**Remote-controlled tracked rotary tiller for ditching**

**Who needs it and why**
- Orchard and greenhouse growers cut drainage and fertiliser trenches between rows too narrow and low for a seated tractor.
- The operator should stand clear of the knives, dust and exhaust.

**What it must do**
- Cut a trench at least 260 mm wide and 180 mm deep.
- Drive the rotor at 680 N m and 272 rpm (19 kW), all day.
- Raise the tool with 50 kg of soil clinging to it.
- Work at 1.2 km/h or slower, travel at 4 km/h or faster, and reverse.
- Turn round within a 4 m headland.
- Travel, steering, engine speed and tool height go by radio. Other controls may be on the machine.

**Limits**
- With the tool on: 3.0 m long, 1.0 m wide, 1.25 m high, 950 kg.
- Ground clearance of at least 160 mm with the tool raised.
- Mean ground pressure of at most 40 kPa, soil load included.
- Runs on farm diesel, with 12 V electrics.

**Safety**
- A lost radio signal or a pressed stop button stops every drive.
- Stands on a 15 degree slope without power, facing any way.
- Guarding to ISO 4254-1, with reach distances to ISO 13857.

**Surroundings and upkeep**
- Rain, mud, dust and stones.
- Cutting parts can be changed with hand tools.

**Volume and supply**
- 200 machines a year.
- We are a farm machinery maker with machining, sheet metal, welding, painting and assembly. Regional suppliers offer castings, forgings, gears, heat treatment, plastics, rubber, pressings, hydraulics and electronics.

# The design

Positions are in mm: x forward from the sprocket axis, y left, z up from the ground.

## What the brief fixes

1. **Power.** 680 N m at 272 rpm is 19.4 kW. About 10% of drive losses makes 21.5 kW. Climbing 15 degrees at 0.29 m/s with 944 kg, soil included, takes 944 × 9.81 × sin 15° × 0.29 = 0.7 kW. I choose a 23.5 kW, 2,200 rpm water-cooled diesel. That leaves 6% over an assumed loss, so the losses have to be measured; if they are higher, the engine must grow.
2. **Track pull.** The most one track can ask is the whole weight as pull. At the mass limit, with soil, that is 1,000 × 9.81 × 0.08 m = 785 N m at its sprocket, and I size the final drive for it. The bull gear's teeth, 26 wide on a pitch radius of 99, take 785 / 0.099 = 7.9 kN. With a form factor of 4.5 their roots see 7,930 / (26 × 3) × 4.5 = 457 MPa, against some 800 for case-hardened teeth. The gear's key presses with 785 / 0.0175 = 44.9 kN on 53 × 3 mm, or 282 MPa, about half of what the steels yield at. The 35 mm half shaft sees 93 MPa in torsion, and 9,810 × 0.0515 = 505 N m or 120 MPa in bending: 201 MPa together, under a third of its yield.

## Balance and footprint

3. **Rotor behind, engine ahead.** The tracks then run on uncut ground. The engine with its fittings weighs about 222 kg. Half a metre further back would move the centre of mass 222 × 500 / 944 = 118 mm toward the rotor, out of the 200 mm that it lies ahead of the rear wheels with soil on the raised tool. The battery goes in the nose for the same reason, and so does a weight of three 20 mm steel plates, 44 kg in all, bolted under the tray. Without it the centre of mass would lie about 153 mm ahead of the rear wheels and 500 mm up, and the machine would rock back at about 17 degrees, too close to the 15 asked for. The weight sits 1,159 mm ahead of those wheels and 251 mm up. That gives (900 × 153 + 44 × 1,159) / 944 = 200 mm ahead and (900 × 500 + 44 × 251) / 944 = 488 mm up, or about 22 degrees. Facing downhill or across, it takes over 40.
4. **Tracks 180 wide at a gauge of 720.** The road wheels span 684, so the mean pressure is 944 × 9.81 / (2 × 684 × 180) = 38 kPa. A 150 mm track gives 45 kPa and fails. A 230 mm track at this gauge would reach in to y 245, through the frame's cheeks at 254 to 264.
5. **No suspension.** Four wheel pairs a side are clamped under a 60 mm square tube. At 4 km/h this is enough. An M20 screw pushes each idler out over 45 mm of travel.

## Getting 19 kW to the knives

6. **Mechanical drive.** A hydraulic rotor drive at about 78% efficiency would need 19.4 / 0.78 = 25 kW for the rotor alone, more than this engine has. Belts, gears and chains give 2,200 × 140/220 × 18/54 × 11/16 × 11/13 = 271.5 rpm.
7. **Belts as main clutch.** Three XPB belts run at 16.1 m/s and pull 23,500 / 16.1 = 1,460 N. A 22 mm cylinder at 25 bar gives 950 N, less about 150 N of spring. It lifts a roller into the slack run. Without oil the roller drops and the belts let go. They also slip under overload.
8. **Tool pivot on the cross shaft's axis.** The arms swing on sleeves round that shaft, so both chains keep their centres at every depth.
9. **Chains.** The rotor chain pulls 680 / 0.053 = 12.8 kN. A duplex 16B-2 breaks at 106 kN, a factor of 8; a single strand has under 5. The feed chain pulls 7.1 kN and is a 20B-1. Wear and fatigue on 11 teeth have still to be worked out; a short life would ask for more teeth or strands. A splined dog collar, shifted by hand, lets the machine travel with the rotor still.
10. **Rotor bearings.** The overhung sprocket loads the right bearing with 12.8 × 676 / 617 = 14 kN. A ball bearing 6208 (about 32 kN rating) would last some 700 hours. A spherical roller bearing 22208 of the same bore and outside has about three times the rating. The left end keeps a floating 6208. The overhang bends the 40 mm shaft with 12.8 × 58.5 = 749 N m, or 119 MPa, at every turn; fatigue at its shoulder and splines is not calculated yet, and may call for a thicker shaft.

## Cutting and lifting

11. **Rotor.** Three 10 mm discs carry 18 hardened knives, bent to both sides, about 600 across and 300 wide over the tips. Two M10 bolts hold each knife.
12. **Depth.** Arms of 507 mm swing down 45 degrees: 455 - 507 × sin 45° - 301 = -205 mm.
13. **Lift.** A 40 mm cylinder at 150 bar pushes with 18.8 kN. Its lever is shortest with the tool up, 85 mm, which gives 1.6 kN m. The tool (about 135 kg, estimated) and 50 kg of soil need 185 × 9.81 × 0.507 = 0.92 kN m. With 20 kg of side plates it is 1.02. A pilot check valve holds the load.

## Two speeds, steering and standing still

14. **Gearbox.** Low is 40.3 to 1 and high 9.6 to 1 from an input at 1,400 rpm. At 0.504 m of track per sprocket turn, that is 1.05 and 4.4 km/h, with reverse at 0.8. The operator changes gear by hand.
15. **Steering.** Each side's pinion is driven through face dogs. A cylinder first draws the dogs out, then presses a cone into a bronze brake cup. A differential would let one bogged track take all the motion. The cylinder's 55 N m on a 22 mm crank gives 2.5 kN. At a friction of 0.1 the cone holds about 30 N m, or 1.4 kN at the track.
16. **Parking.** A spring-applied 100 N m brake on the centre shaft holds 100 × 66/18 / 0.08 = 4.6 kN at the tracks. The slope needs 2.4 kN. The clutch's oil opens it, so a lost signal slackens the belts and brakes the tracks together. The fuel solenoid must also be fed for the engine to run.

## Making 200 a year

- **Frame:** sawn S235 square tube and laser-cut plate, MIG welded. The clutch pivot's bore and the belt guard's tapped bosses are finished after welding.
- **Gear cases, pulleys, wheels, idlers:** cast iron, machined. A pattern pays at this volume, and the cases need draft, bosses and pads. Two dowels align the halves, one in a slot so that the hole spacing cannot bind.
- **Shafts:** turned and ground, most from 42CrMo4. Gears, and the two shafts with pinions cut on them, are hobbed and case-hardened.
- **Hood and dash:** pressed 1.2 mm DC01, as the hood curves both ways and the dash has closed, rounded corners. The cowl is rolled.
- **Guards and chain covers:** laser-cut, rolled and welded sheet.
- **Grilles:** printed PA12.
- **Bought:** engine, tracks, belts, chains, bearings, seals, cylinders, valve and tank unit, parking brake, throttle actuator, battery, lamps and instruments.

**Wires and hoses.** The receiver board sits in a sealed box under the dash. Sixteen wires start forward along the right side and leave the loom one after another; three steel rings hold it. The lift hoses run back on the left. The engine's earth strap sags, so the engine can slide.

## Assembly and service

1. Weld and paint the frame; clamp on the wheel units; fit the idlers.
2. Build the gearbox in its right half, close it, and lower it between the cheeks. Shims fill the side gap. Fit the sprockets.
3. Fit the feed case, dog collar, hitch plates and cross shaft.
4. Fit steering cylinders, oil tank, engine, clutch, belt guard back, pulleys and belts. Slide the engine in its slots to set the belts, then close the guard.
5. Fit battery, nose weight, lift cylinder, arms, rotor, side chain, covers and guard; lever on the tracks.
6. Fit cowl, exhaust stack and hood; fill, bleed, pair the radio and test every stop.

A belt change needs the hood open, the cowl off and the left track slackened, because the guard's cover must pass over the track.

## Check against the brief

| Target | Verdict |
|---|---|
| Trench 260 × 180 | Met: about 300 × 205 |
| 680 N m at 272 rpm, all day | Sized for it, with a refill about every 2 hours (13 l at some 6.5 l/h); chain and shaft life to be worked out; losses, cooling and belt grip to be tested |
| Lift 50 kg of soil | Met: 1.6 kN m against 0.92 at the worst position (1.02 with side plates) |
| Speeds, reverse | Met: 1.05 and 4.4 km/h |
| 4 m headland | To be tested: 3.3 m if the braked track stands still |
| Radio functions | Met on the machine for steering, engine speed and tool height, with gears and rotor dog by hand; travel starts and stops by radio, but reverse is one of those gears, and the buyer has yet to say if that is enough (if not, the gear lever needs an actuator); the hand transmitter is still to be chosen |
| Length, width, height | Met: about 2,640, 910 and 1,135 |
| 950 kg | 894 kg as drawn; to be weighed with the rotor's side plates on, see below |
| Clearance 160 | Met: 186 under the gearbox |
| Mean pressure 40 kPa | 38 kPa as drawn; up to 39.8 with the side plates, if the scales show no more than 950 kg |
| Diesel, 12 V | Met |
| Stop on lost signal | Met in principle; faults in the board's outputs and program to be worked out, stopping time to be tested |
| 15 degree slope | Brake met; balance has about 7 degrees in hand as drawn, less with the side plates, see below, and is to be tested |
| Guarding | Belts and chains enclosed (the belt grille's 4 mm slots lie 4 mm off the pulley, ISO 13857 asks for 2); missed at the rotor's open sides, see below |
| Weather and mud | To be tested |
| Knife change | Met: two bolts each |

**Weak spots**
- With soil on the raised tool, I estimate that the machine rocks back at about 22 degrees. The pressure under the rear wheels is then around 2.3 times the mean. The rotor's side plates will hang some 876 mm behind those wheels and take back about 1 degree for every 10 kg. The mass limit leaves 56 kg for them; with all of it the mean pressure is 1,000 × 9.81 / (2 × 684 × 180) = 39.8 kPa, but the machine would rock back at about 16 degrees. I therefore allow the plates 20 kg, which leaves about 20 degrees.
- The rotor guard is 240 wide so that it can follow into the trench. Knife tips stand 20 to 40 mm outside its edges, so stones can leave sideways. Before release, plates outside the knives must cover both sides of the rotor and ride up on the ground as it sinks; whether they stop the stones and still let the soil out has to be tested. How they hang and slide past the rotor's shaft and the arms has still to be worked out, and the model doesn't have them yet.
- At the end of the belts' take-up, grip is estimated at 23.2 kW: just under the engine's power, and less than 5% above the 22.2 kW that rotor, losses and climb take. If the belts slip in the test, the clutch cylinder must be larger.
- At full depth the arms' rear corners are only about 4 mm above the ground, and the chain cover about 20 mm. At the 180 mm asked for, the corners have about 30 mm. If they drag in loose soil, they must be cut back.
- On grippy soil the steering brake may slip and widen the turn. It holds 1,400 × 0.72 = 1,010 N m against 944 × 9.81 × 0.684 / 4 = 1,580 N m times the ground's friction, so it slips above about 0.6; a turn over 4 m would need a larger cone or cylinder.
- The press tools are large for 200 machines a year; they have still to be costed before release.

design.py (build123d, millimetres) builds the pieces and their assembly, and ends with product, the parts list, where each made piece names the folder of its shop programs. Its other words: bodies: what moves as one, the first standing still; joins: how the copies of a body hold; joints: a tree, each at 0 in the pose drawn; stops: copies that meet at the end of a range; loops: pins that close a linkage; couples: gears, screws, belts and cables; followers: pushed along until they touch; rolls: how it runs on the floor; springs: their two ends; cables: drawn only; order: each copy with the way it comes from, and how far; show: about six seconds of the product at work; along: threaded on before the wire is fixed; digs: goes into the ground; yearly: how many are made in a year; spec: the ratings, loads, sizes and flows of such a product; drives: what moves each axis; tools: tool points with their payload. Part 1 of 5:

FILE: design.py
"""Remote-controlled tracked rotary tiller with its ditching rotor. x forward from the sprocket axis, y to the left, z up."""
import cmath
import math
from collections import defaultdict, namedtuple
from functools import cache
from itertools import accumulate

from build123d import *


# ================================================================ Sizes
# A place in the side view is written x + zj.
SIDES = {"right": -1, "left": 1}
DRAFT = 2
LEAD_IN = 0.6
SEAT_20, SEAT_25, SEAT_35, SEAT_40 = 20.012, 25.012, 35.015, 40.015  # bearing seats, ground to m5
SLIP_25, SLIP_35, SLIP_40 = 24.96, 34.96, 39.96  # under a keyed hub or a seal, f7: the bearings slip over them
SHOULDER_R, BEARING_CORNER = 1, 1.1  # the root of a loaded shoulder, and the corner of the 22208 that clears it
SPLINES, SPLINE_TEETH, SPLINE_CUTTER = {40: (36, 7), 50: (46, 9)}, 8, 6  # ISO 14 light series: minor diameter and tooth width, by major diameter

# ---- Undercarriage
TRACK_Y, TRACK_W, TRACK_PITCH, TRACK_LINKS = 360, 180, 72, 41  # rubber track 180 x 72
BAND, LUG, GUIDE_H = 18, 17, 24
AXLE, SPROCKET_TEETH, SPROCKET_R, SPROCKET_T = 320j, 7, 71, 20
IDLER, IDLER_R, IDLER_TRAVEL = 1118.5 + 301j, 90, 45
WHEEL_X, WHEEL_STEP, WHEEL_R, WHEEL_RIBS = 202, 228, 85, 5
WHEEL_Z = LUG + BAND + WHEEL_R
WHEELS = [complex(WHEEL_X + k * WHEEL_STEP, WHEEL_Z) for k in range(4)]
HOUSING_D, U_BOLT_R, U_BOLT_D, U_BOLT_LEG = 92, 50, 12, 122
BEAM, BEAM_X, BEAM_L = 60, 110, 852
BEAM_TOP = WHEEL_Z + HOUSING_D / 2 + BEAM
GUIDE_X, GUIDE_L, GUIDE_WALL, SLIDER_L = 610, 349, 4.5, 269
FORK_X, FORK_HALF, FORK_T, FORK_W = GUIDE_X + GUIDE_L + IDLER_TRAVEL, 48, 6, 64

# ---- Frame
TUBE, TUBE_WALL = 50, 4
RAIL_Y, RAIL_X, RAIL_L, RAIL_TOP = 120, 180, 1060, 281
CROSS_X, STUB_X, POST_H = (205, 650), (650, 886), 119
BEARER_X, BEARER_T, FOOT_Y = (720, 1120), 15, 62
ENGINE_SLIDE, SLIDE_AHEAD, BEARER_W, BEARER_SLOT = 22, 4, 70, 15.5  # the engine's travel in its slots, which sets the belts, and how far forward its middle lies
CHEEK_Y, CHEEK_FOOT, CHEEK_TOP, PLATE, THIN, SHIM = 254, 270, 395, 10, 6, 2
HITCH, HITCH_TUBE, HITCH_Y, HITCH_BOLT, THICK = -170 + 320j, 60, 284, 19, 12
STAND, STAND_X, STAND_Y, COWL_SCREWS = 30, 215, 156, (-435, -150)
TRAY_X, TRAY_T, BUMPER_X, BUMPER_Y, BUMPER_H = 1165, 5, 1476, 215, 54
HINGE, HINGE_Y = 1490 + 362j, 70
DECK_X, DECK_HOLES = 345, [(x, y) for x in (-92, 92) for y in (-60, 60)]
BATTERY_X, BATTERY, BATTERY_PLAY, STRAP_Y = 1330, (175, 242, 190), 0.2, 142  # battery case L2
WEIGHT_X, WEIGHT_T, WEIGHTS, WEIGHT_BOLTS = 1250, 20, 3, [(x, y) for x in (1285, 1385) for y in (-160, 160)]  # plates under the tray that keep the nose down
POST, POST_D = (-60, 90), 18
LOOM_Y, LOOM_TOP, LOOM_RING = -STAND_Y - STAND / 2 - 17, 700, 34

# ---- Engine and belts
CRANK, ENGINE_PULLEY_R, INPUT_PULLEY_R = 930 + 495j, 70, 110
BELT_Y, BELT_STEP, BELTS, PULLEY_W = 214, 19, 3, 63  # cogged wedge belts of section XPB, ISO 4184
GROOVE_W, GROOVE_LEVELS, ENGINE_GROOVE, INPUT_GROOVE = 14, (3.5, -14), 34, 38  # ISO 4183, SPB: datum width, rim and floor, 34 degrees up to 190 across and 38 above
CLUTCH, CLUTCH_ARM, CLUTCH_LEVER, CLUTCH_TURN, CLUTCH_SWING, ROLLER_R = 250 + 740j, 270, 140, -5, 24, 50
CLUTCH_DROP, CLUTCH_RISE = 25, 10  # the arm at the ends of its cylinder's stroke; it rises as the belts wear
CLUTCH_RAM_L, CLUTCH_STROKE, CLUTCH_OUT = 185, 80, 59
SPINDLE_D, SPINDLE_PROUD, SPINDLE_PLAY, SPINDLE_GROOVE = 16, 5, 0.5, (15.2, 1.1)  # the clutch arm's pivot: its end for the weld, its end play, and the groove of a circlip DIN 471
CLUTCH_BOSS_L, CLUTCH_BUSH_D, CLUTCH_BUSH_L, CLUTCH_BUSH_FLANGE = 44, 22, 16, (28, 3)  # two flanged sintered bushes, ISO 2795
KEEPER_X, KEEPER_Y, KEEPER_T, KEEPER_D, KEEPER_L, KEEPERS = 800, 194, 8, 12, 73, (851 + 418j, 919 + 606j)
RAM_L, RAM_STROKE, EYE_ROOM, BANJO = 150, 45, 12.25, 14
STACK_X, STACK_Y, STACK_D, STACK_FOOT, STACK_L = 422, 88, 51, 815, 227
GOVERNOR, GOVERNOR_Y, GOVERNOR_ARM, GOVERNOR_SWING, CRANKCASE_Y = 925 + 595j, -186, 58, 38, -150
THROTTLE_ANCHOR, THROTTLE_STROKE = 1055 + 600j, 40

# ---- Roller chains to ISO 606
Chain = namedtuple("Chain", "name pitch roller height inner pin width rows")
SIMPLEX, DUPLEX = Chain("20B-1", 31.75, 19.05, 26.4, 19.6, 10.2, 43, [0]), Chain("16B-2", 25.4, 15.88, 21, 17, 8.3, 68, [-15.94, 15.94])
FEED_CHAIN, FEED_CHAIN_Y, FEED_CENTRES = (SIMPLEX, 11, 16, 36), 164, 354.8  # teeth, teeth and links; 3 mm of slack
SIDE_CHAIN, SIDE_CHAIN_Y, SIDE_CENTRES = (DUPLEX, 11, 13, 52), 367, 507  # 2 mm of slack


def polar(r, degrees):
    return cmath.rect(r, math.radians(degrees))


def bearing_of(p):
    return math.degrees(cmath.phase(p))


def xy(p):
    return (p.real, p.imag)


def meeting(a, from_a, b, from_b):
    """The place at those distances from a and b, on the left of the way from a to b."""
    along = (abs(b - a) ** 2 + from_a ** 2 - from_b ** 2) / 2 / abs(b - a)
    return a + (b - a) / abs(b - a) * complex(along, math.sqrt(from_a ** 2 - along ** 2))


def chain_radius(chain, teeth):
    return chain.pitch / 2 / math.sin(math.pi / teeth)


def meshed(driver, driver_teeth, turn, driven, teeth):
    """How far a gear stands turned when it meshes with a driver that is turned so far."""
    way = bearing_of(driven - driver)
    return (way + 180 + 180 / teeth + (way - turn) * driver_teeth / teeth) % (360 / teeth)


MODULE, BACKLASH, POINT = 3, 0.2, 5.3  # the change gears' teeth are pointed so deep where they enter
GEAR_W, LOW_Y, GEAR_BORE, GEAR_SEAT, JOURNAL, FLOAT = 12, 45, 26, 25.98, 25.95, 0.3
PINION, HIGH, FAST, LOW, BULL = 18, 30, 42, 54, 66  # teeth
INPUT, PIVOT = 142 + 620j, -175 + 455j
PTO = meeting(PIVOT, FEED_CENTRES, INPUT, MODULE * (PINION + LOW) / 2)
COUNTER = meeting(INPUT, MODULE * (PINION + LOW) / 2, PTO, MODULE * (FAST + LOW) / 2)
CENTRE = meeting(COUNTER, MODULE * (PINION + BULL) / 2, AXLE, MODULE * (PINION + BULL) / 2)
INPUT_TURN = 14.8
PTO_TURN = meshed(INPUT, PINION, INPUT_TURN, PTO, LOW) + 7 * 360 / LOW
COUNTER_TURN = meshed(INPUT, PINION, INPUT_TURN, COUNTER, LOW)
CENTRE_TURN = meshed(COUNTER, PINION, COUNTER_TURN, CENTRE, BULL)
AXLE_TURN = meshed(CENTRE, PINION, CENTRE_TURN, AXLE, BULL)
CASE_WALL, CASE_Y, CASE_TOP, FLANGE, FLANGE_T, BOSS_Y, BLIND_Y, SEAT_Y = 7, 113, 805, 18, 16, 132, 128, 120
CASE_CIRCLES = [(AXLE, 116), (CENTRE, 116), (INPUT, 81), (PTO, CASE_TOP - PTO.imag), (complex(0, CASE_TOP - 45), 45), (-42 + 585j, 50)]
CASE_BOLTS = [(0, 180), (0, 235), (0, 290), (0, 340), (1, 5), (2, -25), (2, 30), (3, 60), (4, 130), (5, 140)]  # circle and angle
CASE_DOWELS, CASE_JACKS = [(0, 262), (3, 40)], [(0, 275), (3, 85)]
DOWEL_D, DOWEL_SLOT_W, DOWEL_FLOAT = 8, 8.02, 0.5  # the upper dowel floats so far each way in a slot of the left half
AXLE_BOLTS, AXLE_FLANGE, AXLE_FLANGE_T, AXLE_SPIGOT, AXLE_RECESS = [(x, y) for x in (-58, 58) for y in (-22, 22)], (146, 110, 30), 11, 80, 4
BRAKE_D, BRAKE_L, BRAKE_BOLTS = 104, 52, [polar(43, 45 + 90 * k) for k in range(4)]
SHIFT_RAIL, SHIFT, DETENT_Y, FORK_Y, RAIL_END, RAIL_BORE, ROD_D, ROD_END = -48 + 585j, 30, 26, 64, 70, 10.1, 10, 122
FAST_Y = LOW_Y + SHIFT
LEVER, LEVER_D, LEVER_PIN, LEVER_SLOT = 22 + 815j, 14, 4, 14.4
LEVER_WAY, PIN_BED = (LEVER - 30j, LEVER + 7j), (LEVER - 20.5, LEVER + 20.5)
LEVER_PATH = [(SHIFT_RAIL.real, 598), (SHIFT_RAIL.real, 655), (LEVER.real, 750), (LEVER.real, 872), (-3, 1002)]
DOG_Y, DOG_TRAVEL, DOG_CRANK, DOG_SWING, STEER_LEVER = 63, 10, 22, 26, 90
STEER_Y, STEER_Z = DOG_Y + polar(DOG_CRANK, DOG_SWING / 2).imag, CENTRE.imag - polar(DOG_CRANK, DOG_SWING / 2).real
STEER_D, CRANK_T, O_RING_X = 22, 16, 161
O_RING_LEAD, O_RING_SLOPE = 3, 14  # length and angle of the lead-in at the bore's inner mouth
O_RING_MOUTH = STEER_D + 2 * O_RING_LEAD * math.tan(math.radians(O_RING_SLOPE))
STEER_CHAMFER_X, STEER_CHAMFER = 165, 30  # start and angle of the chamfer at its outer mouth
STEER_BOSS_X, STEER_BOSS_Y, STEER_BOSS_W = 108, 50, 38  # the boss inside the case that carries the steering shaft up to its crank
STEER_X = STAND_X - STAND / 2 - 2 * PLATE - EYE_ROOM
HATCH, HATCH_SIZE, HATCH_TURN = 8 + 572j, (150, 112), -40
HATCH_BOLTS = [(x, y) for x in (-62, 0, 62) for y in (-45, 45)]
PLUGS = (120 + 535j, 226j)  # filler and drain
BEARINGS = {6204: (20, 47, 14, 28.6), 6205: (25, 52, 15, 33.6), 6207: (35, 72, 17, 47), 6208: (40, 80, 18, 52.6), 22208: (40, 80, 23, 49.6), "NJ207": (35, 72, 17, 44), "NJ208": (40, 80, 18, 49.5)}  # bore, outside, width, inner ring
KEYS = {6: (6, 3.5), 8: (7, 4), 10: (8, 5), 12: (8, 5)}  # DIN 6885: height and depth in the shaft, by width

# ---- Feed case and rotor clutch
FEED_TURN = bearing_of(PTO - PIVOT)
FEED_R, FEED_NOSE, FEED_KNEE, FEED_DEPTH, FEED_Y = 100, 78, 260, 54, BOSS_Y + THIN
FEED_BOLTS, FEED_STUDS, STAY_BOLTS = [150 + 0j, 272 - 18j, 272 + 24j], (112 + 0j, 225 + 10j), [-118 + 302j, -118 + 338j]
WELL, WELL_Y = 120, 68
COLLAR_Y, COLLAR_GROOVE, COLLAR_FACE, COLLAR_JAWS, COLLAR_TRAVEL, SPACER_Y = 88, 102, 154, (38, 50, 12), 15.3, 184
SPACER_SEAT = 260  # the cross shaft steps down only here, close to its bearing
ROCKER_CRANK, ROCKER_SWING, ROCKER_D, DETENT_R, STOP_R, GROOVE_PLAY = 30, 30, 16, 55, 36, 0.5
ROCKER_PIN, PULLEY_SEAT = 10.04, 27.96  # pressed into 10 H7; slides into 28 H7
ROCKER = complex(COLLAR_GROOVE, PIVOT.imag) + polar(ROCKER_CRANK, 90 + ROCKER_SWING / 2)  # y + zj
HANDLE_D, HANDLE_RISE, HANDLE_Y, HANDLE_TOP = 12, 150, -82, 730

# ---- Ditcher
ROTOR = PIVOT - SIDE_CENTRES
LIFT_RANGE = [-10, 45]
ARM_Y, SHOULDER_Y, CLIP_Y, NOSE_Y, SPLINE_END = 310, 297, 320, 330, -390
ARM_PLAY = 0.8  # between each pivot bush's collar and its hitch plate
DITCHER_BEARINGS = [(22208, -1, SHOULDER_Y), (6208, 1, 300)]  # size, side and inner face
DISC_R, DISC_STEP, DISC_BLADES, BLADE_T, BLADE_HOLES, BLADE_BOLT, BLADE_TURN = 165, 95, 6, 8, (96, 146), 10.5, 68
BLADE_KNEE, BLADE_SWEEP, BLADE_RUN, BLADE_W, BLADE_R = 232 - 16j, 80, 95, 42, 100
BLADE_TIP = [(0, 0), (36, 0, 48), xy(36 + polar(66, 55))]
GUARD, GUARD_R, GUARD_T, GUARD_W, GUARD_FROM, GUARD_TO, GUARD_RUN = -668 + 468j, 342, 3, 240, 45, 194, 150
TAIL_KINK, TAIL_L, FLAP_L, FLAP_T, FLAP_BOLTS = 10, 42, 120, 5, (-90, 0, 90)
RIB_Y, RIB_T, RIB_R, GUARD_PIN = 34, 6, 414, -308 + 657j
BRACE = GUARD + polar(GUARD_R - TUBE / 2, GUARD_FROM) + polar(GUARD_RUN, GUARD_FROM - 90)
BRACE_BOLTS = [polar(41, -24), polar(-41, -24)]
HOOP_D, HOOP_R, HOOP_TOP, HOOP_FOOT = 34, 70, GUARD + polar(414, 128), -792 + 558j
HOOP_Y, HOOP_LEG = ARM_Y - PLATE - HOOP_D / 2, 295
HOOP_BOLTS = [(x, y) for x in (-12, 12) for y in (-19, 19)]
LIFT_TOP, LIFT_FOOT, LIFT_Y, LIFT_EYE, LIFT_L, LIFT_STROKE = -268 + 584j, -295 + 215j, 222, 30, 264, 125
LUG_THROAT = 30  # from the lift pin to the lug's edge that clears the closed cylinder
COVER_R, COVER_BELLY, COVER_DEPTH, COVER_T, COVER_STUDS = 72, 17, 90, 2, (-101 + 4j, -403 + 4j)
ROTOR_BOLTS = [xy(polar(57, 45 + 90 * k)) for k in range(4)]
SEAL_T, SEAL_LIP, WEAR_T, WEAR_W = 2, 1.5, 3, 76
TENSIONER_W, TENSIONER_T, TENSIONER_SCREWS = 36, 1.5, (9, 27)
TENSIONER, FEED_TENSIONER, FEED_TENSIONER_TURN = PIVOT - 140 - 59.8j, 280 - 74.8j, 4

# ---- Belt guard on the left side, with reach distances to ISO 13857
BELT_GUARD = [(1040, 406, 105), (1040, 596, 105), (585, 820, 180), (460, 820, 100), (12, 760, 140), (12, 481, 130)]
BROW_Z, BROW_LEAN = 798, 15
STANDOFFS = [complex(x, z) for x in (STAND_X, CROSS_X[1]) for z in (482, 770)]
STANDOFF_L, STANDOFF_THREAD, STANDOFF_HOLE = 70, 14, 9
BELT_BOSS_D, BELT_BOSS_L, BELT_POST_H, BELT_POST_DRAIN = 18, 25, 460, (12, 6)
BELT_BACK_Y, BELT_BACK_PLAY, BELT_RIM_W = STAND_Y + STAND / 2 + BELT_BOSS_L, 1.5, COVER_T + STANDOFF_L
BELT_BACK_CUT = [(776, 400), (780, 502, 100), (826, 600, 60), (890, 618, 5), (890, 700), (1050, 700), (1050, 400)]
BELT_BACK_HOLES, CLUTCH_SLOTS = [(*xy(INPUT), 43), (*xy(CLUTCH), 26)], [(CLUTCH_LEVER, 18), (CLUTCH_ARM, 30)]
KEEPER_GAP, KEEPER_NOTCH = 3, (777, 876)
GRILLE_RINGS, GRILLE_SLOT, GRILLE_SPOKES, GRILLE_SPOKE = (57, INPUT_PULLEY_R, 7), 4, 8, 4  # first radius, limit and step; no finger enters 4 mm
CAP_R, CAP_H, CAP_FLANGE_R, CAPS = 37, 13, 54, (INPUT, CRANK + SLIDE_AHEAD)

# ---- Hood and cowl
SKIN = 1.2
SEAM_X, CROWN_Z, COWL_RAKE, SEAM_GAP = 500, 916, 2, 8
SEAM_TRIM = 5  # depth of the seal in the seam
COWL_L, COWL_LAP, COWL_DROP = 480, 15, 284
COWL_SECTION = [(282, -104, 110), (186, 0, 50)]  # y, z under the crown and radius of the shoulder and of the top edge
DASH_X, DASH_DROP = -712, 266
PANEL_TOP, PANEL_FOOT = (-585, 0), (DASH_X, -134)
NOSE_Z, HOOD_TILT, WELD_GAP = 345, 33, 0.2
# The hood's character lines (x, y, z), each through the same eleven stations from the seam to the foot of the nose
HOOD_LINES = {
    "arch": [(517, 279, 646), (690, 279, 630), (860, 279, 600), (1005, 277, 563), (1078, 275, 538), (1112, 274, 505), (1140, 273, 462), (1168, 271, 422), (1196, 269, 388), (1228, 267, 362), (1270, 263, 345)],
    "bevel": [(517, 282, 668), (690, 288, 666), (860, 289, 637), (1015, 287, 601), (1108, 285, 570), (1155, 283, 530), (1185, 281, 485), (1212, 279, 443), (1240, 276, 405), (1268, 271, 372), (1304, 264, 345)],
    "swage": [(517, 282, 755), (690, 286, 740), (860, 288, 714), (1022, 287, 688), (1120, 280, 708), (1228, 271, 696), (1306, 264, 646), (1350, 262, 573), (1368, 261, 490), (1368, 259, 410), (1360, 256, 345)],
    "scoop": [(517, 282, 775), (690, 280, 758), (860, 278, 733), (1024, 277, 707), (1122, 275, 726), (1238, 268, 712), (1322, 260, 659), (1368, 258, 580), (1386, 257, 492), (1386, 255, 410), (1377, 253, 345)],
    "shoulder": [(517, 277, 814), (690, 275, 805), (860, 273, 791), (1030, 270, 774), (1135, 267, 762), (1265, 260, 742), (1356, 251, 690), (1406, 249, 598), (1430, 247, 500), (1426, 246, 413), (1408, 246, 345)],
    "seam": [(517, 247, 850), (690, 247, 840), (860, 246, 826), (1035, 243, 808), (1148, 240, 794), (1290, 232, 770), (1398, 222, 725), (1456, 222, 615), (1484, 222, 508), (1478, 222, 416), (1457, 222, 345)],
    "brow": [(517, 188, 912), (690, 186, 906), (860, 184, 896), (1040, 182, 879), (1166, 180, 863), (1316, 176, 838), (1452, 172, 776), (1516, 172, 634), (1552, 172, 515), (1540, 170, 418), (1515, 168, 345)],
    "crown": [(517, 0, 920), (690, 0, 925), (860, 0, 919), (1042, 0, 903), (1172, 0, 886), (1326, 0, 858), (1470, 0, 790), (1540, 0, 640), (1578, 0, 517), (1564, 0, 418), (1538, 0, 345)],
}
COWL_AT = Location((SEAM_X, 0, CROWN_Z), (0, -COWL_RAKE, 0))
SEAM_PLANE = Plane(COWL_AT * Plane.YZ.offset(SEAM_GAP).location)
DASH_FACETS = [[(DASH_X, 160, -200), (DASH_X, 160, -100), (-650, 281, -100)], [(DASH_X, 140, -134), (-585, 112, 0), (-590, 281, -125)]]
PANEL = Plane((PANEL_TOP[0], 0, PANEL_TOP[1]), x_dir=(0, -1, 0), z_dir=(PANEL_FOOT[1] - PANEL_TOP[1], 0, PANEL_TOP[0] - PANEL_FOOT[0]))
INSTRUMENTS = {"Gauge": (52, [(-70, -66), (70, -66)]), "Pilot lamp": (12, [(-17, -62), (17, -62)]), "Panel switch": (22, [(-66, -126), (0, -126)]), "Stop button": (22, [(66, -126)]), "Key switch": (22, [(30, -157)])}
INSTRUMENT_DEPTH = {"Gauge": 42, "Pilot lamp": 28, "Panel switch": 36, "Stop button": 36, "Key switch": 30}
TAIL_HOLES, TAIL_PLUG = [(y, -182, 13) for y in (-60, 0, 60)] + [(y, -204, 5) for y in range(-90, 91, 45)], (-112, -182)
FASCIA, FASCIA_T, FASCIA_SCREWS = (208, 152, 12, 0, -100), 1.5, [(x, y) for x in (-95, 95) for y in (-33, -167)]
BEAD_R, BEAD_H, BEAD_INSET = 24, 3, 26
AERIAL_X = -300
SIDE_HOLES = [(-583, -140), (-539, -139), (-509, -194), (-529, -209)]
LEVER_HOLE_X, LEVER_HOLE_R, STACK_HOLE_R, ARCH_R = -472, 48, 33, 122
HOOD_OPENINGS = [(715, 130, 240), (990, 120, 260)]  # x, length, width
VENT = [(1228, 627), (1315, 455), (1398, 449), (1376, 603)]
AMBER = [(1404, 598), (1432, 470), (1474, 470), (1450, 592)]
HEAD_LAMP = [(45, 610), (185, 622), (185, 700), (45, 675)]
HOOD_SWING, LATCH_SWING = 75.5, 80
LATCH_X, LATCH_Y, LATCH_SCREWS, CLINCH_D = -88, 228, [(-17, -8), (-17, 8)], 5.4
HEAD_LAMP_LEAD, CORNER_LAMP_LEAD, LEAD_HOLE = (115, 650), 1440 + 530j, 14
BOX, BOX_Z, BOX_SCREW, BOARD, BOARD_HOLES = (160, 84, 42), -222, 90, (124, 70), [(x, y) for x in (-57, 57) for y in (-30, 30)]
INLET, OUTLETS, POLE_STEP, BOARD_Z, BOARD_T, GLAND_Z = (-53, 8), [(-37 + 13.5 * k, 23) for k in range(7)], 5.08, 10, 1.6, 28
RADIO, RADIO_Z, COAX_X = (20, -19), 2.5, 61
GLANDS = [(INLET[0], 9)] + [(x + POLE_STEP / 2, 4.5) for x, _ in OUTLETS] + [(COAX_X, 3.5)]


# ================================================================ Sketches and features that many pieces share
UP = (Align.CENTER, Align.CENTER, Align.MIN)


def outline(points):
    """A face through corners (x, y), or (x, y, radius) where they are rounded."""
    edges, ends = [], []
    for before, here, after in zip(points[-1:] + points[:-1], points, points[1:] + points[:1]):
        p = Vector(here[:2])
        u, v = (Vector(before[:2]) - p).normalized(), (Vector(after[:2]) - p).normalized()
        r, half = (here[2] if len(here) > 2 else 0), math.acos(max(u.dot(v), -1)) / 2
        ends.append((p + u * (r / math.tan(half)), p + v * (r / math.tan(half))))
        if r:
            edges.append(Edge.make_three_point_arc(ends[-1][0], p + (u + v).normalized() * (r / math.sin(half) - r), ends[-1][1]))
    edges += [Edge.make_line(a[1], b[0]) for a, b in zip(ends, ends[1:] + ends[:1]) if (a[1] - b[0]).length > 1e-6]
    face = Face(Wire(edges))
    return face if face.normal_at().Z > 0 else -face


def beside(path, gap):
    """The path that runs so far to the left of another."""
    out = []
    for k, here in enumerate(path):
        p = complex(*here[:2])
        ways = [(b - a) / abs(b - a) for a, b in ((complex(*path[max(k - 1, 0)][:2]), p), (p, complex(*path[min(k + 1, len(path) - 1)][:2]))) if a != b]
        turn = cmath.phase(ways[-1] / ways[0])
        q = p + ways[0] * 1j * cmath.rect(gap / math.cos(turn / 2), turn / 2)
        out.append((*xy(q), here[2] - gap * math.copysign(1, turn)) if len(here) > 2 else xy(q))
    return out


def wrapped(circles, grow=0.0):
    """The face inside a band that runs anticlockwise round circles (centre, radius); one of negative radius presses on it from outside."""
    ring = [(c, r + grow) for c, r in circles]
    outs = [cmath.phase(b - a) - math.acos((ra - rb) / abs(b - a)) for (a, ra), (b, rb) in zip(ring, ring[1:] + ring[:1])]
    edges = []
    for k, ((c, r), (after, r_after)) in enumerate(zip(ring, ring[1:] + ring[:1])):
        wrap = (outs[k] - outs[k - 1]) % math.copysign(math.tau, r)
        edges.append(Edge.make_three_point_arc(*[xy(c + cmath.rect(r, outs[k - 1] + wrap * f)) for f in (0, 0.5, 1)]))
        edges.append(Edge.make_line(xy(c + cmath.rect(r, outs[k])), xy(after + cmath.rect(r_after, outs[k]))))
    face = Face(Wire(edges))
    return face if face.normal_at().Z > 0 else -face


def rounded(w, h, r, x=0.0, y=0.0):
    return outline([(x + a * w / 2, y + b * h / 2, r) for a, b in ((-1, -1), (1, -1), (1, 1), (-1, 1))])


def disc(r, at=0j):
    return Face(Wire.make_circle(r, Plane(xy(at))))


def plate(face, thickness, holes=()):
    """A flat piece with holes (x, y, diameter)."""
    with BuildPart() as part:
        extrude(face, amount=thickness, dir=(0, 0, 1))
        for d in {h[2] for h in holes}:
            with Locations(*[h[:2] for h in holes if h[2] == d]):
                Hole(d / 2)
    return part.part


def strip(path, thickness, width):
    """Bent strip: the metal lies left of the path, and its width runs along z."""
    return Solid.extrude(outline(path + beside(path, thickness)[::-1]), (0, 0, width))


def rod(start, way, d, length):
    return Solid.make_cylinder(d / 2, length, Plane(start, z_dir=way))


def box_tube(size, length, wall=TUBE_WALL, holes=()):
    """Square tube along z, with holes (z, diameter) through both walls along x."""
    with BuildPart() as part:
        with BuildSketch():
            RectangleRounded(size, size, 2 * wall)
            RectangleRounded(size - 2 * wall, size - 2 * wall, wall, mode=Mode.SUBTRACT)
        extrude(amount=length)
        for z, d in holes:
            add(rod((-size, 0, z), (1, 0, 0), d, 2 * size), mode=Mode.SUBTRACT)
    return part.part


def revolved(profile):
    return Solid.revolve(Plane.XZ * outline(profile), 360, Axis.Z)


def turned(start, outside, inside=(), lead_in=LEAD_IN):
    """A round piece from z = start. Each length is (diameter, z of its end), or ((first, last diameter), z) for a cone; square corners get a lead-in."""
    def corners(lengths):
        starts = [start] + [z for _, z in lengths]
        return [complex(d / 2, z) for (size, end), begin in zip(lengths, starts) for d, z in zip(size if isinstance(size, tuple) else (size, size), (begin, end))]
    ring = list(dict.fromkeys(corners(outside) + corners(inside or [(0, outside[-1][1])])[::-1]))
    profile = []
    for a, p, b in zip(ring[-1:] + ring[:-1], ring, ring[1:] + ring[:1]):
        broken = lead_in and p.real > 0 and bearing_of((b - p) / (p - a)) > 78 and min(abs(a - p), abs(b - p)) > 2 * lead_in
        profile += [p + (q - p) / abs(q - p) * lead_in for q in (a, b)] if broken else [p]
    return revolved([xy(p) for p in profile])


def round_piece(start, outside, inside=(), seats=(), keyway=None, lead_in=LEAD_IN):
    """A turned piece. seats: (shaft diameter, key width, length, z of the middle, side in x); keyway: (bore, key width), toward +x."""
    with BuildPart() as part:
        add(turned(start, outside, inside, lead_in))
        for d, width, length, z, side in seats:
            with BuildSketch(Plane((side * (d / 2 - KEYS[width][1]), 0, z), x_dir=(0, 0, 1), z_dir=(side, 0, 0))):
                SlotOverall(length, width)
            extrude(amount=KEYS[width][1] + 0.1, mode=Mode.SUBTRACT)
        if keyway:
            add(key_slot(*keyway), mode=Mode.SUBTRACT)
    return part.part


def shoulder_roots(part, d, *levels):
    """The edges in which a diameter meets its shoulders."""
    return [e for e in part.edges().filter_by(GeomType.CIRCLE) for z in levels if abs(2 * e.radius - d) + abs(e.arc_center.Z - z) < 0.001]


def keyway_top(bore, width):
    return bore / 2 + KEYS[width][0] - KEYS[width][1] + 0.3


def key_slot(bore, width):
    return Solid.make_box(keyway_top(bore, width), width, 1000, Plane((0, -width / 2, -500)))


def spline_bore(major):
    """The section of a splined bore; a tooth of the shaft stands on +x."""
    minor, width = SPLINES[major]
    with BuildSketch() as face:
        with PolarLocations(major / 2, SPLINE_TEETH):
            Rectangle(12, width)
        Circle(minor / 2)
        Circle(major / 2, mode=Mode.INTERSECT)
    return face.sketch.face()


def spline_slot(major):
    """How far from the axis the floor of the slot beside a spline's tooth lies, and how far its middle lies to the side."""
    minor, width = SPLINES[major]
    return round((minor / 2 - 0.15) * math.cos(math.pi / SPLINE_TEETH), 1), (width - 0.06 + SPLINE_CUTTER) / 2


def spline_gaps(major, start, end):
    floor, side = spline_slot(major)
    slots = [Plane.YZ.offset(floor) * wrapped([(complex(s * side, z), SPLINE_CUTTER / 2) for z in (start, end)]) for s in (-1, 1)]
    return [Solid.extrude(slot, (9, 0, 0)).rotate(Axis.Z, 360 * k / SPLINE_TEETH) for k in range(SPLINE_TEETH) for slot in slots]


JAWS, JAW_GAP = 3, 80  # jaws of 40 degrees drop into gaps of 80 while they run


def jaw_gaps(r, start, end, turn=0.0):
    """The gaps of a dog clutch; the first is turned so far from +x."""
    sector = outline([xy(polar(reach, s * JAW_GAP / 2)) for reach, s in ((5, -1), (1.5 * r, -1), (1.5 * r, 1), (5, 1))])
    return [Solid.extrude(Plane.XY.offset(start) * sector, (0, 0, end - start)).rotate(Axis.Z, turn + 360 * k / JAWS) for k in range(JAWS)]


def tapped_end(z, way, d, depth):
    """A tapped hole in the end of a shaft, with the tap drill's run-out and point."""
    core = TAP_DRILL[d] / 2
    return revolved([(r, z + way * h) for r, h in ((0, 0), (d / 2, 0), (d / 2, depth), (core, depth), (core, depth + 6), (0, depth + 6 + 0.36 * core))])


TAP_DRILL = {4: 3.3, 5: 4.2, 6: 5, 8: 6.8, 10: 8.5, 12: 10.2, 14: 12, 16: 14, 20: 17.5}


def tip(teeth):
    return MODULE * (teeth + 2)


def toothed(teeth):
    """The outline of a spur gear, 20 degree involute; a tooth stands on +x."""
    pitch, crest = MODULE * teeth / 2, tip(teeth) / 2
    base, root = pitch * math.cos(math.radians(20)), pitch - 1.25 * MODULE
    roll = lambda r: math.tan(math.acos(base / r)) - math.acos(base / r)
    half = lambda r: math.pi / teeth / 2 - BACKLASH / pitch / 2 + roll(pitch) - roll(max(r, base))
    foot = max(base, root + 0.35 * MODULE)
    flank = [cmath.rect(r, half(r)) for r in (crest, (crest + foot) / 2, foot)]
    blend = [flank[-1], cmath.rect(root + (foot - root) / 3, half(foot) + 0.1 * MODULE / root), cmath.rect(root, half(foot) + 0.26 * MODULE / root)]
    edges = []
    for here, after in ((polar(1, 360 * k / teeth), polar(1, 360 * (k + 1) / teeth)) for k in range(teeth)):
        arcs = [[p * here for p in points] for points in ((flank[0].conjugate(), crest, flank[0]), flank, blend)] + [[p.conjugate() * after for p in points[::-1]] for points in (blend, flank)]
        curves = [Edge.make_three_point_arc(*map(xy, points)) for points in arcs]
        edges += [*curves[:3], Edge.make_line(xy(arcs[2][-1]), xy(arcs[3][0])), *curves[3:]]
    return Wire(edges)


def gear(blank, teeth, start, end):
    rim = tip(teeth) - 4.5 * MODULE - 1
    with BuildPart() as part:
        add(blank)
        add(turned(start, [(tip(teeth) + 2, end)], [(rim, end)], 0), mode=Mode.SUBTRACT)
        extrude(Plane.XY.offset(start) * Face(toothed(teeth), [Wire.make_circle(rim / 2)]), amount=end - start, dir=(0, 0, 1))
    return part.part


def pointed(piece, teeth, *ends):
    """A V of 90 degrees along each gap points the teeth; ends are (z, way out)."""
    with BuildPart() as vee:
        add(revolved([(0, -POINT), (POINT + 0.5, 0.5), (0, 0.5)]).rotate(Axis.Z, 90))
        extrude(Plane.YZ * outline([(0, -POINT), (POINT + 0.5, 0.5), (-POINT - 0.5, 0.5)]), amount=2 * MODULE, dir=(1, 0, 0))
    with BuildPart() as part:
        add(piece)
        for z, way in ends:
            first = Plane((MODULE * teeth / 2, 0, z), x_dir=(1, 0, 0), z_dir=(0, 0, way)) * vee.solid()
            for half in (0, 1):
                add([first.rotate(Axis.Z, 360 * (k + 0.5) / teeth) for k in range(half, teeth, 2)], mode=Mode.SUBTRACT)
    return part.part


def bent(points, radius, d, wall=0.0):
    """Rod or tube bent through corners in the xy plane."""
    with BuildPart() as part:
        with BuildLine() as path:
            FilletPolyline(*points, radius=radius)
        with BuildSketch(Plane(path.line @ 0, z_dir=path.line % 0)):
            Circle(d / 2)
            if wall:
                Circle(d / 2 - wall, mode=Mode.SUBTRACT)
        sweep(path=path.line)
    return part.part


def sized(places, d):
    return [(*(xy(p) if isinstance(p, complex) else p), d) for p in places]


# ================================================================ Standard parts
HEXAGON = {6: (10, 4, 5.2), 8: (13, 5.3, 6.8), 10: (16, 6.4, 8.4), 12: (18, 7.5, 10.8), 14: (21, 8.8, 12.8), 16: (24, 10, 12.8), 20: (30, 12.5, 18)}  # across flats, head, nut
WASHERS = {8: (8.4, 16, 1.6), 10: (10.5, 20, 2), 14: (15, 28, 2.5), 16: (17, 30, 3), 20: (21, 37, 3)}  # ISO 7089


def hexagon(flats, height):
    prism = Solid.extrude(outline([xy(polar(flats / math.sqrt(3), 60 * k)) for k in range(6)]), (0, 0, height))
    return prism & revolved([(0, 0), (flats * 0.6, 0), (flats * 0.6, height - flats * 0.07), (flats * 0.48, height), (0, height)])


def make_bolt(d, length):
    with BuildPart() as part:
        add(hexagon(*HEXAGON[d][:2]))
        add(revolved([(0, 0), (0, -length), (d / 2 - LEAD_IN, -length), (d / 2, LEAD_IN - length), (d / 2, 0)]))
    return part.part


def make_nut(d):
    """Nylon-insert nut."""
    flats, _, height = HEXAGON[d]
    with BuildPart() as part:
        add([hexagon(flats, height), turned(height, [((0.94 * flats, 0.8 * flats), height + 0.3 * d)], lead_in=0)])
        Hole(d / 2)
    return part.part


def make_circlip(groove, thickness):
    r = groove / 2
    with BuildSketch() as face:
        add([disc(r + 2.1, 0.5j), rounded(11.6, 6, 1, 0, -r - 0.5)])
        add([disc(r), rounded(3.6, 14, 1, 0, 1.5 - r)], mode=Mode.SUBTRACT)
    return plate(face.sketch, thickness, [(s * 3.8, -r - 1.4, 2) for s in (-1, 1)])


def make_bore_circlip():
    with BuildSketch() as face:
        Circle(41.7)
        add(disc(36.2, -1.5j) - rounded(34, 16, 3, 0, -40.5), mode=Mode.SUBTRACT)
        add(rounded(16, 20, 1, 0, -38), mode=Mode.SUBTRACT)
    return plate(face.sketch, 2.5, [(s * 12, -36, 3) for s in (-1, 1)])


def make_hub_cap():
    return round_piece(-7, [(80.1, 0), (86, 2), (80, 8), ((80, 70), 13)], [(77.6, 7.5), ((77.6, 69), 11.8), (0, 13)], lead_in=0)


def make_v_ring():
    """As fitted, its lip on z = 0."""
    with BuildPart() as part:
        add(revolved([(24.4, 2.5), (29.5, 0), (31, 0), (26.8, 2.8), (30, 2.8), (29, 7), (24.4, 7)]))
    return part.part


def make_cap_nut():
    with BuildPart() as part:
        add(hexagon(*HEXAGON[16][::2]))
        add(revolved([(0, 1), (11.4, 1), (11.4, 32, 11), (0, 32)]))
        Cylinder(8, 21, align=UP, mode=Mode.SUBTRACT)
    return part.part


def make_button_screw(d, length):
    head = {3: 5.7, 4: 7.6, 6: 10.5, 8: 14}[d]
    with BuildPart() as part:
        add(revolved([(0, -length), (d / 2, -length), (d / 2, 0), (head / 2, 0), (head / 2, 0.55 * d, 0.45 * d), (0, 0.55 * d)]))
        with BuildSketch(Plane.XY.offset(0.2 * d)):
            RegularPolygon(0.36 * d, 6)
        extrude(amount=d, mode=Mode.SUBTRACT)
    return part.part


def make_clinch_nut():
    return round_piece(-0.9, [(CLINCH_D, 0), (7.9, 2)], [(4, 2)], lead_in=0)


def make_shoulder_screw():
    with BuildPart() as part:
        add(turned(-EYE_ROOM - 16, [(10, -EYE_ROOM), (11.96, 0), (18, 9)]))
        with BuildSketch(Plane.XY.offset(4)):
            RegularPolygon(3, 6, major_radius=False)
        extrude(amount=5, mode=Mode.SUBTRACT)
    return part.part


def make_ring(bore, outside, width):
    return round_piece(0, [(outside, width)], [(bore, width)], lead_in=0)


def make_pin(d, length):
    return round_piece(0, [(d, length)])


def make_o_ring():
    with BuildPart() as part:
        Torus(10.5, 1)
    return part.part


def make_grease_nipple():
    """The long pattern, whose head stands clear of the arm's edge."""
    with BuildPart() as part:
        with BuildSketch():
            RegularPolygon(3.5, 6, major_radius=False, rotation=30)
        extrude(amount=20)
        add(revolved([(0, -5.5), (2.4, -5.5), (3, -4.9), (3, 20), (2.45, 21.4), (2.45, 22.8), (3.25, 23.8), (3.25, 24.9), (1.6, 27.5), (0, 27.5)]))
        add([rod((0, 0, 27), (0, 0, 1), 2, 1), rod((0, 0, 20), (0, 0, -1), 2.5, 26)], mode=Mode.SUBTRACT)
        with Locations((0, 0, 26.6)):
            Sphere(0.9)
    return part.part


def make_inner_ring(size):
    bore, _, width, ring = BEARINGS[size]
    return make_ring(bore, ring, width)


def make_chamfered_ring(size):
    """An inner ring that stands against a shoulder with a rounded root."""
    bore, _, width, ring = BEARINGS[size]
    mouth = bore + 2 * BEARING_CORNER
    return round_piece(0, [(ring, width)], [((mouth, bore), BEARING_CORNER), (bore, width - BEARING_CORNER), ((bore, mouth), width)], lead_in=0)


def make_outer_ring(size):
    bore, outside, width, ring = BEARINGS[size]
    land = outside - ring + bore
    return round_piece(0, [(outside, width)], [(land, 0.3), (ring + 0.1, width - 0.3), (land, width)], lead_in=0)


def make_raced_ring(size, outer):
    """A ring of a floating bearing, whose outer ring only the balls locate."""
    _, _, width, ring = BEARINGS[size]
    play = 0.05 * outer
    with BuildPart() as part:
        add(make_outer_ring(size) if outer else make_inner_ring(size))
        add(turned(5 + play, [(ring + 2, width - 5 - play)], [(ring - 4 + 2 * play, width - 5 - play)], 0), mode=Mode.ADD if outer else Mode.SUBTRACT)
    return part.part


def make_ribbed_ring(size):
    """The inner ring of a cylindrical roller bearing, its rib at z = 0."""
    bore, _, width, ring = BEARINGS[size]
    return round_piece(0, [(ring + 4.5, 3.5 - FLOAT), (ring, width)], [(bore, width)])


def make_roller_ring(size):
    """Its outer ring with the rollers, which slides off the inner one."""
    _, outside, width, ring = BEARINGS[size]
    return round_piece(0, [(outside, width)], [(outside - 12, 3.5), (ring + 0.05, width - 3.5), (outside - 12, width)], lead_in=0)


def make_seal(shaft, outside, width):
    return round_piece(0, [(outside, width)], [(shaft, 1), (shaft + 3, 2.5), (shaft, 3.5), (outside - 5, width)], lead_in=0)


def make_key(width, length):
    with BuildPart() as part:
        with BuildSketch(Plane((0, 0, 0), x_dir=(0, 0, 1), z_dir=(1, 0, 0))):
            SlotOverall(length, width)
        extrude(amount=KEYS[width][0])
    return part.part


# ================================================================ Frame
def make_rail():
    return box_tube(TUBE, RAIL_L)


def make_rear_cross_member():
    return box_tube(TUBE, 2 * TRACK_Y - TUBE)


def make_front_cross_member():
    return box_tube(TUBE, 2 * TRACK_Y - BEAM)


BEAM_SLEEVE_D, SLEEVE_WALL = 18, 2.5
BEAM_HOLES = [(w.real + s * U_BOLT_R - BEAM_X, BEAM_SLEEVE_D + 0.25) for w in WHEELS for s in (-1, 1)]


def make_beam():
    return box_tube(BEAM, BEAM_L, holes=BEAM_HOLES)


def make_beam_sleeve():
    return make_ring(BEAM_SLEEVE_D - 2 * SLEEVE_WALL, BEAM_SLEEVE_D, BEAM)


def make_post():
    return box_tube(TUBE, POST_H)


def make_stub():
    return box_tube(TUBE, IDLER.imag - BEAM / 2 - BEAM_TOP)


def make_guide_tube():
    return box_tube(BEAM, GUIDE_L, GUIDE_WALL)


def make_guide_end():
    return plate(rounded(BEAM - 4, BEAM - 4, 8), THICK, [(0, 0, 20.3)])


def make_bearer():
    """The engine's feet are bolted through its slots."""
    with BuildPart() as part:
        with BuildSketch(Plane((SLIDE_AHEAD, 0))):
            RectangleRounded(BEARER_W, 2 * RAIL_Y + 40, 5)
            with GridLocations(0, 2 * FOOT_Y, 1, 2):
                SlotCenterToCenter(ENGINE_SLIDE, BEARER_SLOT, mode=Mode.SUBTRACT)
        extrude(amount=BEARER_T)
    return part.part


def make_cheek():
    """Side member: it lies on the front cross member, and takes the rear one, an axle tube in its open slot, the hitch tube and a pivot sleeve."""
    front, deck = CROSS_X[1] - TUBE / 2, RAIL_TOP + TUBE
    top = [(front + TUBE - 8, deck), (front + TUBE - 8, deck + 26, 10), (300, CHEEK_TOP, 200), (110, CHEEK_TOP, 30), (80, 364, 10), (-75, 364, 15), (-115, 522, 55), (-240, 522, 60)]
    foot = [(-240, 390, 40), (-212, 276, 12), (-105, 276, 30), (-35, 205, 40), (70, 205, 40), (118, CHEEK_FOOT, 30), (490, CHEEK_FOOT, 30), (526, 310, 30), (front, 310), (front, deck, 8)]
    with BuildSketch() as face:
        add(outline(top + foot))
        add(wrapped([(AXLE, 45.5), (AXLE + 100j, 45.5)]), mode=Mode.SUBTRACT)
        add([rounded(HITCH_TUBE + 0.4, HITCH_TUBE + 0.4, 8, *xy(HITCH)), rounded(TUBE + 0.4, TUBE + 0.4, 8, CROSS_X[0], deck - TUBE / 2)], mode=Mode.SUBTRACT)
    return plate(face.sketch, PLATE, sized([AXLE + complex(*p) for p in AXLE_BOLTS], 10) + sized([PIVOT], 90.3))


def make_axle_shim():
    # Picked from 1 to 3 mm to fill the gap that lets the gearbox down between the cheeks
    return plate((rounded(*AXLE_FLANGE) - wrapped([(0j, 45.5), (-100j, 45.5)])).face(), SHIM, sized(AXLE_BOLTS, 11))


def make_stay_lug():
    x, z = HITCH.real + HITCH_TUBE / 2, HITCH.imag
    return plate(outline([(x, z - 33), (x + 38, z - 33, 12), (x + 38, z + 33, 12), (x, z + 33)]), THICK, sized(STAY_BOLTS, 12))


def make_hitch_tube():
    return box_tube(HITCH_TUBE, 2 * (HITCH_Y - THICK))


def make_hitch_end():
    return plate(rounded(76, 70, 6), THICK, [(s * HITCH_BOLT, 0, 10) for s in (-1, 1)])


def make_hitch_plate():
    foot = HITCH - PIVOT
    return plate(wrapped([(0j, 62), (foot - 38 - 10j, 16), (foot + 34 - 14j, 16)]), THICK, [(0, 0, 90.3)] + sized([foot + s * HITCH_BOLT for s in (-1, 1)], 11))

CLIP_GROOVE = (83.5, CLIP_Y, CLIP_Y + 2.65)  # for a circlip DIN 472


def clip_groove():
    d, start, end = CLIP_GROOVE
    return rod((0, 0, start), (0, 0, 1), d, end - start)


def make_pivot_sleeve():
    with BuildPart() as part:
        add(turned(CHEEK_Y, [(89.92, NOSE_Y)], [(66, 286), (72, SHOULDER_Y), (80, NOSE_Y)]))  # seats for a seal and a 6208 or 22208
        add(clip_groove(), mode=Mode.SUBTRACT)
    return part.part


def make_lift_foot():
    """Reaches round three sides of the hitch tube."""
    (x, z), (eye_x, eye_z), half = xy(HITCH), xy(LIFT_FOOT), HITCH_TUBE / 2 + 0.1
    jaw = [(x + 44, z - 48, 20), (x + 44, z + 24), (x + half, z + 24), (x + half, z - half, 8), (x - half, z - half, 8), (x - half, z + 24), (x - 48, z + 24)]
    return plate(outline(jaw + [(eye_x + 40, eye_z + 24, 15), (eye_x - 24, eye_z + 24, 23), (eye_x - 24, eye_z - 24, 23), (eye_x + 55, eye_z - 24, 60)]), THICK, sized([LIFT_FOOT], 20.3))


def bar_underside(x):
    return CROWN_Z - (SEAM_X - x) * math.tan(math.radians(COWL_RAKE)) - (SKIN + PLATE) / math.cos(math.radians(COWL_RAKE))


STEER_END = complex(STEER_Y, STEER_Z) + polar(STEER_LEVER, DOG_SWING / 2)
STEER_ANCHOR = complex(STAND_Y, STEER_END.imag + RAM_L)
STAND_HOLES = [(p.imag - RAIL_TOP - TUBE, d) for p, d in ((STEER_ANCHOR, 12), (STEER_END, 19))]  # the ram's screws pass through them


def make_stand():
    foot = RAIL_TOP + TUBE
    with BuildPart() as part:
        add(box_tube(STAND, 600, 3, STAND_HOLES))
        split(bisect_by=Plane(Location((0, 0, bar_underside(STAND_X) - foot), (0, -COWL_RAKE, 0))), keep=Keep.BOTTOM)
    return part.part


def make_cowl_bar():
    return plate(rounded(305, 20, 4, sum(COWL_SCREWS) / 2), PLATE, [(x, 0, 6) for x in COWL_SCREWS])


def make_lug():
    return plate(outline([(-50, -14), (14, -14, 13), (14, 14, 13), (-50, 14)]), PLATE, [(0, 0, 10)])


def make_deck():
    return plate(rounded(216, 2 * RAIL_Y + 30, 8), TRAY_T, sized(DECK_HOLES, 9))


def make_tray():
    x, y = BUMPER_X, BUMPER_Y
    return plate(outline([(TRAY_X, -y, 10), (x, -y, 60), (x, y, 60), (TRAY_X, y, 10)]), TRAY_T, [(BATTERY_X, s * STRAP_Y, 9) for s in (-1, 1)] + sized(WEIGHT_BOLTS, 13))


def make_nose_weight():
    """Through its two large holes a socket reaches the nuts of the battery strap."""
    x, y = BUMPER_X, BUMPER_Y
    return plate(outline([(WEIGHT_X, -y, 10), (x, -y, 60), (x, y, 60), (WEIGHT_X, y, 10)]), WEIGHT_T, [(BATTERY_X, s * STRAP_Y, 24) for s in (-1, 1)] + sized(WEIGHT_BOLTS, 13))


BUMPER_PATH = [(TRAY_X + 30, -BUMPER_Y), (BUMPER_X, -BUMPER_Y, 60), (BUMPER_X, BUMPER_Y, 60), (TRAY_X + 30, BUMPER_Y)]
STRAP_LEG = BATTERY[1] / 2 + BATTERY_PLAY
STRAP_PATH = [(-STRAP_Y - 16, 0), (-STRAP_LEG, 0, 4), (-STRAP_LEG, BATTERY[2], 2), (STRAP_LEG, BATTERY[2], 2), (STRAP_LEG, 0, 4), (STRAP_Y + 16, 0)]


def make_bumper():
    with BuildPart() as part:
        add(strip(BUMPER_PATH, TRAY_T, BUMPER_H))
    return part.part


def make_battery_strap():
    with BuildPart() as part:
        add(strip(STRAP_PATH, 2, 30))
        add([rod((s * STRAP_Y, -1, 15), (0, 1, 0), 9, 4) for s in (-1, 1)], mode=Mode.SUBTRACT)
    return part.part


def make_battery_stop():
    return plate(rounded(16, 200, 3), PLATE)


def make_loom_ring():
    return make_ring(LOOM_RING - 6, LOOM_RING, 16)


def make_hinge_post():
    x, z = BUMPER_X - TRAY_T - HINGE.real, RAIL_TOP + TRAY_T - HINGE.imag
    return plate(outline([(x - 36, z), (x, z), (x, z + BUMPER_H + 4, 3), (13, -12, 10), (13, 14, 12), (x - 20, 14, 20)]), PLATE, [(0, 0, 10)])


# ================================================================ Undercarriage
def make_road_wheel():
    with BuildPart() as part:
        add(revolved([(9.6, 25), (13.4, 25), (14, 25.6), (14, 33), (16.4, 33), (16.4, 34), (WHEEL_R, 34), (WHEEL_R, 70), (79, 70), (78, 41, 4), (28, 41, 4), (27, 62), (9.6, 62), (9, 61.4), (9, 25.6)]))
        for k in range(WHEEL_RIBS):
            sections = [Plane.YZ.offset(r) * outline([(-3.2, 40), (3.2, 40), (2.4, top), (-2.4, top)]) for r, top in ((25, 56), (80, 65))]
            add(Solid.make_loft([s.outer_wire() for s in sections], ruled=True).rotate(Axis.Z, 360 / WHEEL_RIBS * k))
    return part.part


def make_wheel_housing():
    return round_piece(-32, [(HOUSING_D, -4), (2 * U_BOLT_R - U_BOLT_D, 4), (HOUSING_D, 32)], [(47, -11), (41, 11), (47, 32)])  # seats for 6204


def make_wheel_axle():
    return round_piece(-79, [(16, -61), (13, -57), (18.04, -24.5), (SEAT_20, -11), (26, 11), (SEAT_20, 24.5), (18.04, 57), (13, 61), (16, 79)])


def make_u_bolt():
    with BuildPart() as part:
        with BuildLine() as path:
            Line((-U_BOLT_R, U_BOLT_LEG), (-U_BOLT_R, 0))
            ThreePointArc((-U_BOLT_R, 0), (0, -U_BOLT_R), (U_BOLT_R, 0))
            Line((U_BOLT_R, 0), (U_BOLT_R, U_BOLT_LEG))
        with BuildSketch(Plane((-U_BOLT_R, U_BOLT_LEG, 0), z_dir=(0, -1, 0))):
            Circle(U_BOLT_D / 2)
        sweep(path=path.line)
    return part.part


def make_idler():
    with BuildPart() as part:
        half = [(20.5, 11), (23.5, 11), (23.5, 31.4), (24.1, 32), (32, 32), (33, 5, 4), (74, 5, 3), (76, 12), (IDLER_R - 2, 12), (IDLER_R, 10)]  # seats for 6204
        add(revolved(half + [(p[0], -p[1], *p[2:]) for p in half[::-1]]))
    return part.part


def make_idler_spacer():
    return round_piece(-11, [(28, 11)], [(20.2, 11)])


def make_idler_collar():
    return round_piece(25, [(28, FORK_HALF - FORK_T)], [(20.2, FORK_HALF - FORK_T)])


def make_fork_back():
    return plate(rounded(FORK_W, 2 * FORK_HALF, 3), THICK)


def make_fork_prong():
    root = FORK_X + THICK - IDLER.real
    return plate(outline([(root, -FORK_W / 2), (32, -FORK_W / 2, 26), (32, FORK_W / 2, 26), (root, FORK_W / 2)]), FORK_T, [(0, 0, 20.4)])


def make_slider():
    return box_tube(TUBE, SLIDER_L)


def make_slider_nut():
    return plate(rounded(45, 45, 6), BEARER_T, [(0, 0, 20)])


def make_tension_screw():
    with BuildPart() as part:
        add(turned(-180, [(16, -38), (20, 0), (32, 8), (16, 50), (20, 150)]))
        with Locations((0, 11.5, -171), (0, -11.5, -171)):
            Box(20, 10, 18, mode=Mode.SUBTRACT)  # flats for a spanner of 13
    return part.part


def make_sprocket():
    """Seven teeth that reach into the track's holes; the band lies on the rim between them."""
    with BuildSketch() as face:
        Circle(SPROCKET_R)
        with PolarLocations(0, SPROCKET_TEETH):
            add(outline([(62, -18), (87, -8, 5), (87, 8, 5), (62, 18)]))
    return plate(face.sketch, SPROCKET_T, [(0, 0, 56.3)])


def make_sprocket_hub():
    """Two opposite keys drive it."""
    with BuildPart() as part:
        add(turned(317, [(46, 319), (50, 332), (66, TRACK_Y - SPROCKET_T / 2), (56, 374)], [(35, 374)]))
        with PolarLocations(0, 2):
            add(key_slot(35, 10), mode=Mode.SUBTRACT)
    return part.part


def make_end_washer():
    return plate(disc(22), 5, [(0, 0, 13)])


def make_hub_washer():
    return plate(disc(25), 5, [(0, 0, 13)])


TRACK_CIRCLES = [(WHEELS[0], WHEEL_R), (WHEELS[-1], WHEEL_R), (IDLER, IDLER_R), (AXLE, SPROCKET_R)]
